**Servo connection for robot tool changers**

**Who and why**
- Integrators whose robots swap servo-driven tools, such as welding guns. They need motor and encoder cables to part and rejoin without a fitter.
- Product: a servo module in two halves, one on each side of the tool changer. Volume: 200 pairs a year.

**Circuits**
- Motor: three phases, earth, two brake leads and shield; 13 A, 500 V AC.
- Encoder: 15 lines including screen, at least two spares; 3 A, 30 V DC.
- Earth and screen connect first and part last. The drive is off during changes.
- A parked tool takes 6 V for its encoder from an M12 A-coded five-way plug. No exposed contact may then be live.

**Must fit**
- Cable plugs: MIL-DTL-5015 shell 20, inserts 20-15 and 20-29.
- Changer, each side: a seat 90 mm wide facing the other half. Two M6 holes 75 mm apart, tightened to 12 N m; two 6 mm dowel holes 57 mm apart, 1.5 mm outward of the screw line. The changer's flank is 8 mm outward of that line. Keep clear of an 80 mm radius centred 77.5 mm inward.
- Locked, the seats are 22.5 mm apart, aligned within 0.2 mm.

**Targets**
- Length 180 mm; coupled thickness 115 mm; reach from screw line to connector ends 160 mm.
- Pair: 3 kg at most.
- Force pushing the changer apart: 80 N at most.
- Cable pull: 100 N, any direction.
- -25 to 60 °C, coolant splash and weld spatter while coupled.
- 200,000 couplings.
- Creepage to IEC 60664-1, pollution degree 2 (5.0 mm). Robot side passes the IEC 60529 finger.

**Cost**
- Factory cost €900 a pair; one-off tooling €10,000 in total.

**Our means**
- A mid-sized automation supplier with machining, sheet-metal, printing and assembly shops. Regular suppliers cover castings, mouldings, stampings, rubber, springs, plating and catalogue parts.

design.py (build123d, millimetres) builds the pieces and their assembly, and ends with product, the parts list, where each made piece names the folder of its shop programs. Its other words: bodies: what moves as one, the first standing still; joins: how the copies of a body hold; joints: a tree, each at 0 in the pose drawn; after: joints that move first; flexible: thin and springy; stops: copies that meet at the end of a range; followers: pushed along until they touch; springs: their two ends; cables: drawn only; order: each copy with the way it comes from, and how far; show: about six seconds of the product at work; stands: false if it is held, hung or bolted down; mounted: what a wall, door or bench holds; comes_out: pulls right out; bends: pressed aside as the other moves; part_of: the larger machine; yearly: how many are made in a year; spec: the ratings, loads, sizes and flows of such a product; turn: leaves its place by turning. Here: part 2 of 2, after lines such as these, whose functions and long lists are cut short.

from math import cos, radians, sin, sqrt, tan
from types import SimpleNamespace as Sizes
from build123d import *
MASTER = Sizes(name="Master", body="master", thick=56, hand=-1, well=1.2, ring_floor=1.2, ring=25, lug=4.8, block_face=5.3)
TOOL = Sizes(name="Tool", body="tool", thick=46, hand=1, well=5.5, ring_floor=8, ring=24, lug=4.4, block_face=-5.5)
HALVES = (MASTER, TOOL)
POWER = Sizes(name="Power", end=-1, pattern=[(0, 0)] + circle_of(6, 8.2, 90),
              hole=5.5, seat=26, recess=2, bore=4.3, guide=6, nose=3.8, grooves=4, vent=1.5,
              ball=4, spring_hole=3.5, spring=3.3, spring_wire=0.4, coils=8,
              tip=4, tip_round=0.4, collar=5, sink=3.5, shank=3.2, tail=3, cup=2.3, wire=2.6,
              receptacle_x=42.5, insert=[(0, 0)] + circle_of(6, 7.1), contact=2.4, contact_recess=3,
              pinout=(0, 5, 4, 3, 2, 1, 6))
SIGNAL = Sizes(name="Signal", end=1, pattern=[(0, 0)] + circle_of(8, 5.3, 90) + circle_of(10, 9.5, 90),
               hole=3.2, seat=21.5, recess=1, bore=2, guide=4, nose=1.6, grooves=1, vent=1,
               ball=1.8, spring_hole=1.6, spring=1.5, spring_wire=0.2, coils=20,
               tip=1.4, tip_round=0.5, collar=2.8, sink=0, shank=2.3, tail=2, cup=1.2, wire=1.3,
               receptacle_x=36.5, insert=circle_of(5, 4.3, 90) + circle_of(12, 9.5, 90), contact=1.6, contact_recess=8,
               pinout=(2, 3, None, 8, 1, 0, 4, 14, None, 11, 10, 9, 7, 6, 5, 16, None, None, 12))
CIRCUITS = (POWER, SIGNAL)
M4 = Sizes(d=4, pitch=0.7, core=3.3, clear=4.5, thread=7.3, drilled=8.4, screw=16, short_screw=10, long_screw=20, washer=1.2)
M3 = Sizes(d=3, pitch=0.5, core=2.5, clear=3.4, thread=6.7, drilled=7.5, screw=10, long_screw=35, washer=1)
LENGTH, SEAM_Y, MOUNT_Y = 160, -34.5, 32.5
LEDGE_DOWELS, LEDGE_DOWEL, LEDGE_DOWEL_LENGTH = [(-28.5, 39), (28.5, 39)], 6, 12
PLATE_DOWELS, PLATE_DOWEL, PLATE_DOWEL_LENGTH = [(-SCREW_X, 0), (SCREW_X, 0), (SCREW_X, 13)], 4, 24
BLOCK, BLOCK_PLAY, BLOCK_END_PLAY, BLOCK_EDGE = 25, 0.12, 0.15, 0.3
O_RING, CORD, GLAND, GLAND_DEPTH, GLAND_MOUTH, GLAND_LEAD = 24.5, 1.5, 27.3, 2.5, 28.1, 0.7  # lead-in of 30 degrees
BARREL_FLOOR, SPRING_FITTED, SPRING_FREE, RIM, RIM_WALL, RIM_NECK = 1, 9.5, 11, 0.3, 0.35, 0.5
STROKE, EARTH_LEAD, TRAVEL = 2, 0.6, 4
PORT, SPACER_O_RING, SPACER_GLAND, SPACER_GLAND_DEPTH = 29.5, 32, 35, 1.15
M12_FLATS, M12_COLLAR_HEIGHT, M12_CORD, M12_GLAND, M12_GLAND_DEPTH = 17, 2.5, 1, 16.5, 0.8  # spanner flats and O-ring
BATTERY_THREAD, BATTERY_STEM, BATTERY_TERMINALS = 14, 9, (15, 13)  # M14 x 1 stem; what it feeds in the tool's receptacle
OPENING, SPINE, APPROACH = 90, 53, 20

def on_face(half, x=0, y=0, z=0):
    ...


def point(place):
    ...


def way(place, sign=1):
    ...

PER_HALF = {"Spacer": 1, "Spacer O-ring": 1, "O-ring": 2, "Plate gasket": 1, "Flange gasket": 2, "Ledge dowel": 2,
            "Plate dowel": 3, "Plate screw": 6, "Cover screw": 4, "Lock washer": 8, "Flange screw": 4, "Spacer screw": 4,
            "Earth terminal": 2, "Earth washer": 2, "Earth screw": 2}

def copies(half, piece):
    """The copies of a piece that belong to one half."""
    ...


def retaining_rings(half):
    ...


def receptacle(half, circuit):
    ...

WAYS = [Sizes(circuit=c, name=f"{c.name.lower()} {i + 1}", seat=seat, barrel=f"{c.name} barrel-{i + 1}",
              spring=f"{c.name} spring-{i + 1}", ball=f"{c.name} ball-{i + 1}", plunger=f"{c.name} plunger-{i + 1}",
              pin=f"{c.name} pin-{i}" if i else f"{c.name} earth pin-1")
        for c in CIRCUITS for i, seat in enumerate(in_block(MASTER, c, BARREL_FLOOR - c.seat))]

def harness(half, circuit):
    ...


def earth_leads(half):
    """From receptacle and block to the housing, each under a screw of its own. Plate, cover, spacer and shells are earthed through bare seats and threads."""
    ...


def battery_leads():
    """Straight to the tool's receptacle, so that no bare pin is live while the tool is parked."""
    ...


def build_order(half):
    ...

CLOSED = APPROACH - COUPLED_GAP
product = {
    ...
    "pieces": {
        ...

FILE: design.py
        "Power ball": {"bought": f"zirconia ball {POWER.ball}", "finish": "white", "material": "zirconia ceramic"},
        "Signal ball": {"bought": f"BALL {SIGNAL.ball}", "finish": "stainless steel"},
        "V-ring": {"bought": f"V-ring seal VA-{BLOCK}", "finish": "black rubber", "material": "rubber NBR"},
        "Spacer O-ring": {"bought": f"ORING {SPACER_O_RING}x{CORD}", "material": "rubber NBR"},
        "Socket O-ring": {"bought": f"ORING {BATTERY_THREAD}x{M12_CORD}", "material": "rubber NBR"},
        "O-ring": {"bought": f"ORING {O_RING}x{CORD}", "material": "rubber NBR"},
        "Ledge dowel": {"bought": f"ISO2338 {LEDGE_DOWEL}x{LEDGE_DOWEL_LENGTH}", "finish": "stainless steel"},
        "Plate dowel": {"bought": f"ISO2338 {PLATE_DOWEL}x{PLATE_DOWEL_LENGTH}", "finish": "stainless steel"},
        "Plate screw": {"bought": f"ISO4762 M4x{M4.long_screw} with locking patch", "finish": "#4f93b8 paint", "material": "steel"},
        "Cover screw": {"bought": f"ISO4762 M4x{M4.screw} with locking patch", "finish": "#4f93b8 paint", "material": "steel"},
        "Flange screw": {"bought": f"ISO4762 M3x{M3.screw}", "finish": "blackened steel"},
        "Spacer screw": {"bought": f"ISO4762 M3x{M3.long_screw}", "finish": "blackened steel"},
        "Earth terminal": {"bought": "crimp ring terminal M4, 1.5 to 2.5 mm2", "finish": "tin", "material": "copper"},
        "Earth washer": {"bought": "lock washer DIN 7980 4", "finish": "zinc steel", "material": "spring steel"},
        "Earth screw": {"bought": f"ISO4762 M4x{M4.short_screw}", "finish": "zinc steel"},
        "Lock washer": {"bought": "lock washer DIN 7980 3", "finish": "zinc steel", "material": "spring steel"},
    },
    "bodies": {
        "tool": ["Tool housing-1"],
        "master": [*[copy for piece in ("housing", "plate", "cover", "cover gasket", "power block", "signal block", *PER_HALF)
                     for copy in copies(MASTER, piece)], *receptacle(MASTER, POWER), *receptacle(MASTER, SIGNAL),
                   *retaining_rings(MASTER), "V-ring-1", "V-ring-2", *[copy for w in WAYS for copy in (w.barrel, w.spring)]],
        **{w.name: [w.plunger, w.ball] for w in WAYS},
    },
    "joins": [
        *[[dowel, f"{h.name} housing-1", "press"] for h in HALVES for dowel in copies(h, "Ledge dowel") + copies(h, "Plate dowel")],
        *[[contact, *copies(h, f"{w.circuit.name} block"), "press"] for w in WAYS for h, contact in zip(HALVES, (w.barrel, w.pin))],
        ["V-ring-1", "Master power block-1", "press"], ["V-ring-2", "Master signal block-1", "press"],  # stretched on
        ["Battery socket insert-1", "Battery socket-1", "press"],  # it comes keyed and sealed in its shell
    ],
    "joints": [
        {"name": "couple", "type": "turn-slide", "on": "tool", "moves": "master", "comes_out": True,
         "at": [0, -APPROACH / 2 / sin(radians(OPENING / 2)), LENGTH / 2], "axis": way(on_face(TOOL), -1), "about": [0, 0, 1],
         "range": {"turn": [0, OPENING], "slide": [0, CLOSED]}, "after": {"couple.turn": OPENING}},
        *[{"name": w.name, "type": "slide", "on": "master", "moves": w.name, "at": point(w.seat), "axis": way(w.seat, -1),
           "range": [0, TRAVEL]} for w in WAYS],
    ],
    "stops": [{"joint": w.name, "at": end, "between": [copy, w.barrel]} for w in WAYS for end, copy in ((0, w.plunger), (TRAVEL, w.ball))],
    "followers": [{"joint": w.name, "between": [w.plunger, w.pin], "toward": -1} for w in WAYS],
    "springs": [{"copy": w.spring, "from": ["master", point(w.seat)], "to": [w.name, point(w.seat * Pos(Z=SPRING_FITTED))]} for w in WAYS],
    "bends": [["V-ring-1", "Tool plate-1"], ["V-ring-2", "Tool plate-1"]],
    # Receptacles are soldered before they are screwed down. Slack, screens, the joints' shrink sleeves and the looms' braided sleeving are left out
    "cables": [lead for h in HALVES for lead in harness(h, POWER) + harness(h, SIGNAL) + earth_leads(h)] + battery_leads(),
    "order": [*build_order(TOOL), *build_order(MASTER), {"put": ["@tool half"]}, {"put": ["@master half"], "from": [-1, 0, 0], "travel": 50}],
    "show": [{"move": {"couple.turn": OPENING}, "seconds": 1.8}, {"move": {"couple.slide": CLOSED}, "seconds": 1.4},
             {"move": {"couple.slide": 0}, "seconds": 1.2}, {"move": {"couple.turn": 0}, "seconds": 1.6}],
    "stands": False,
    "mounted": ["Tool housing-1", "Master housing-1"],  # each by its ledge, with two M6 screws fitted at installation on the changer
    "spec": {
        "grams": 2800, "volts": 500, "size": [None, None, LENGTH],
        "mates": [["Battery socket-1", "M12 female"],
                  *[[receptacle(h, c)[0], "MIL-DTL-5015 shell 20"] for h in HALVES for c in CIRCUITS],
                  *[[f"{h.name} housing-1", "tool changer ledge"] for h in HALVES]],
        "work": [{"drive": "couple.slide", "by": "motor", "out": f"{c.name.lower()} 2", "travel": STROKE} for c in CIRCUITS],
        "loads": [{"on": receptacle(h, SIGNAL)[0], "newtons": 100, "way": [0, 0, -1]} for h in HALVES],  # a cable's pull
    },
}
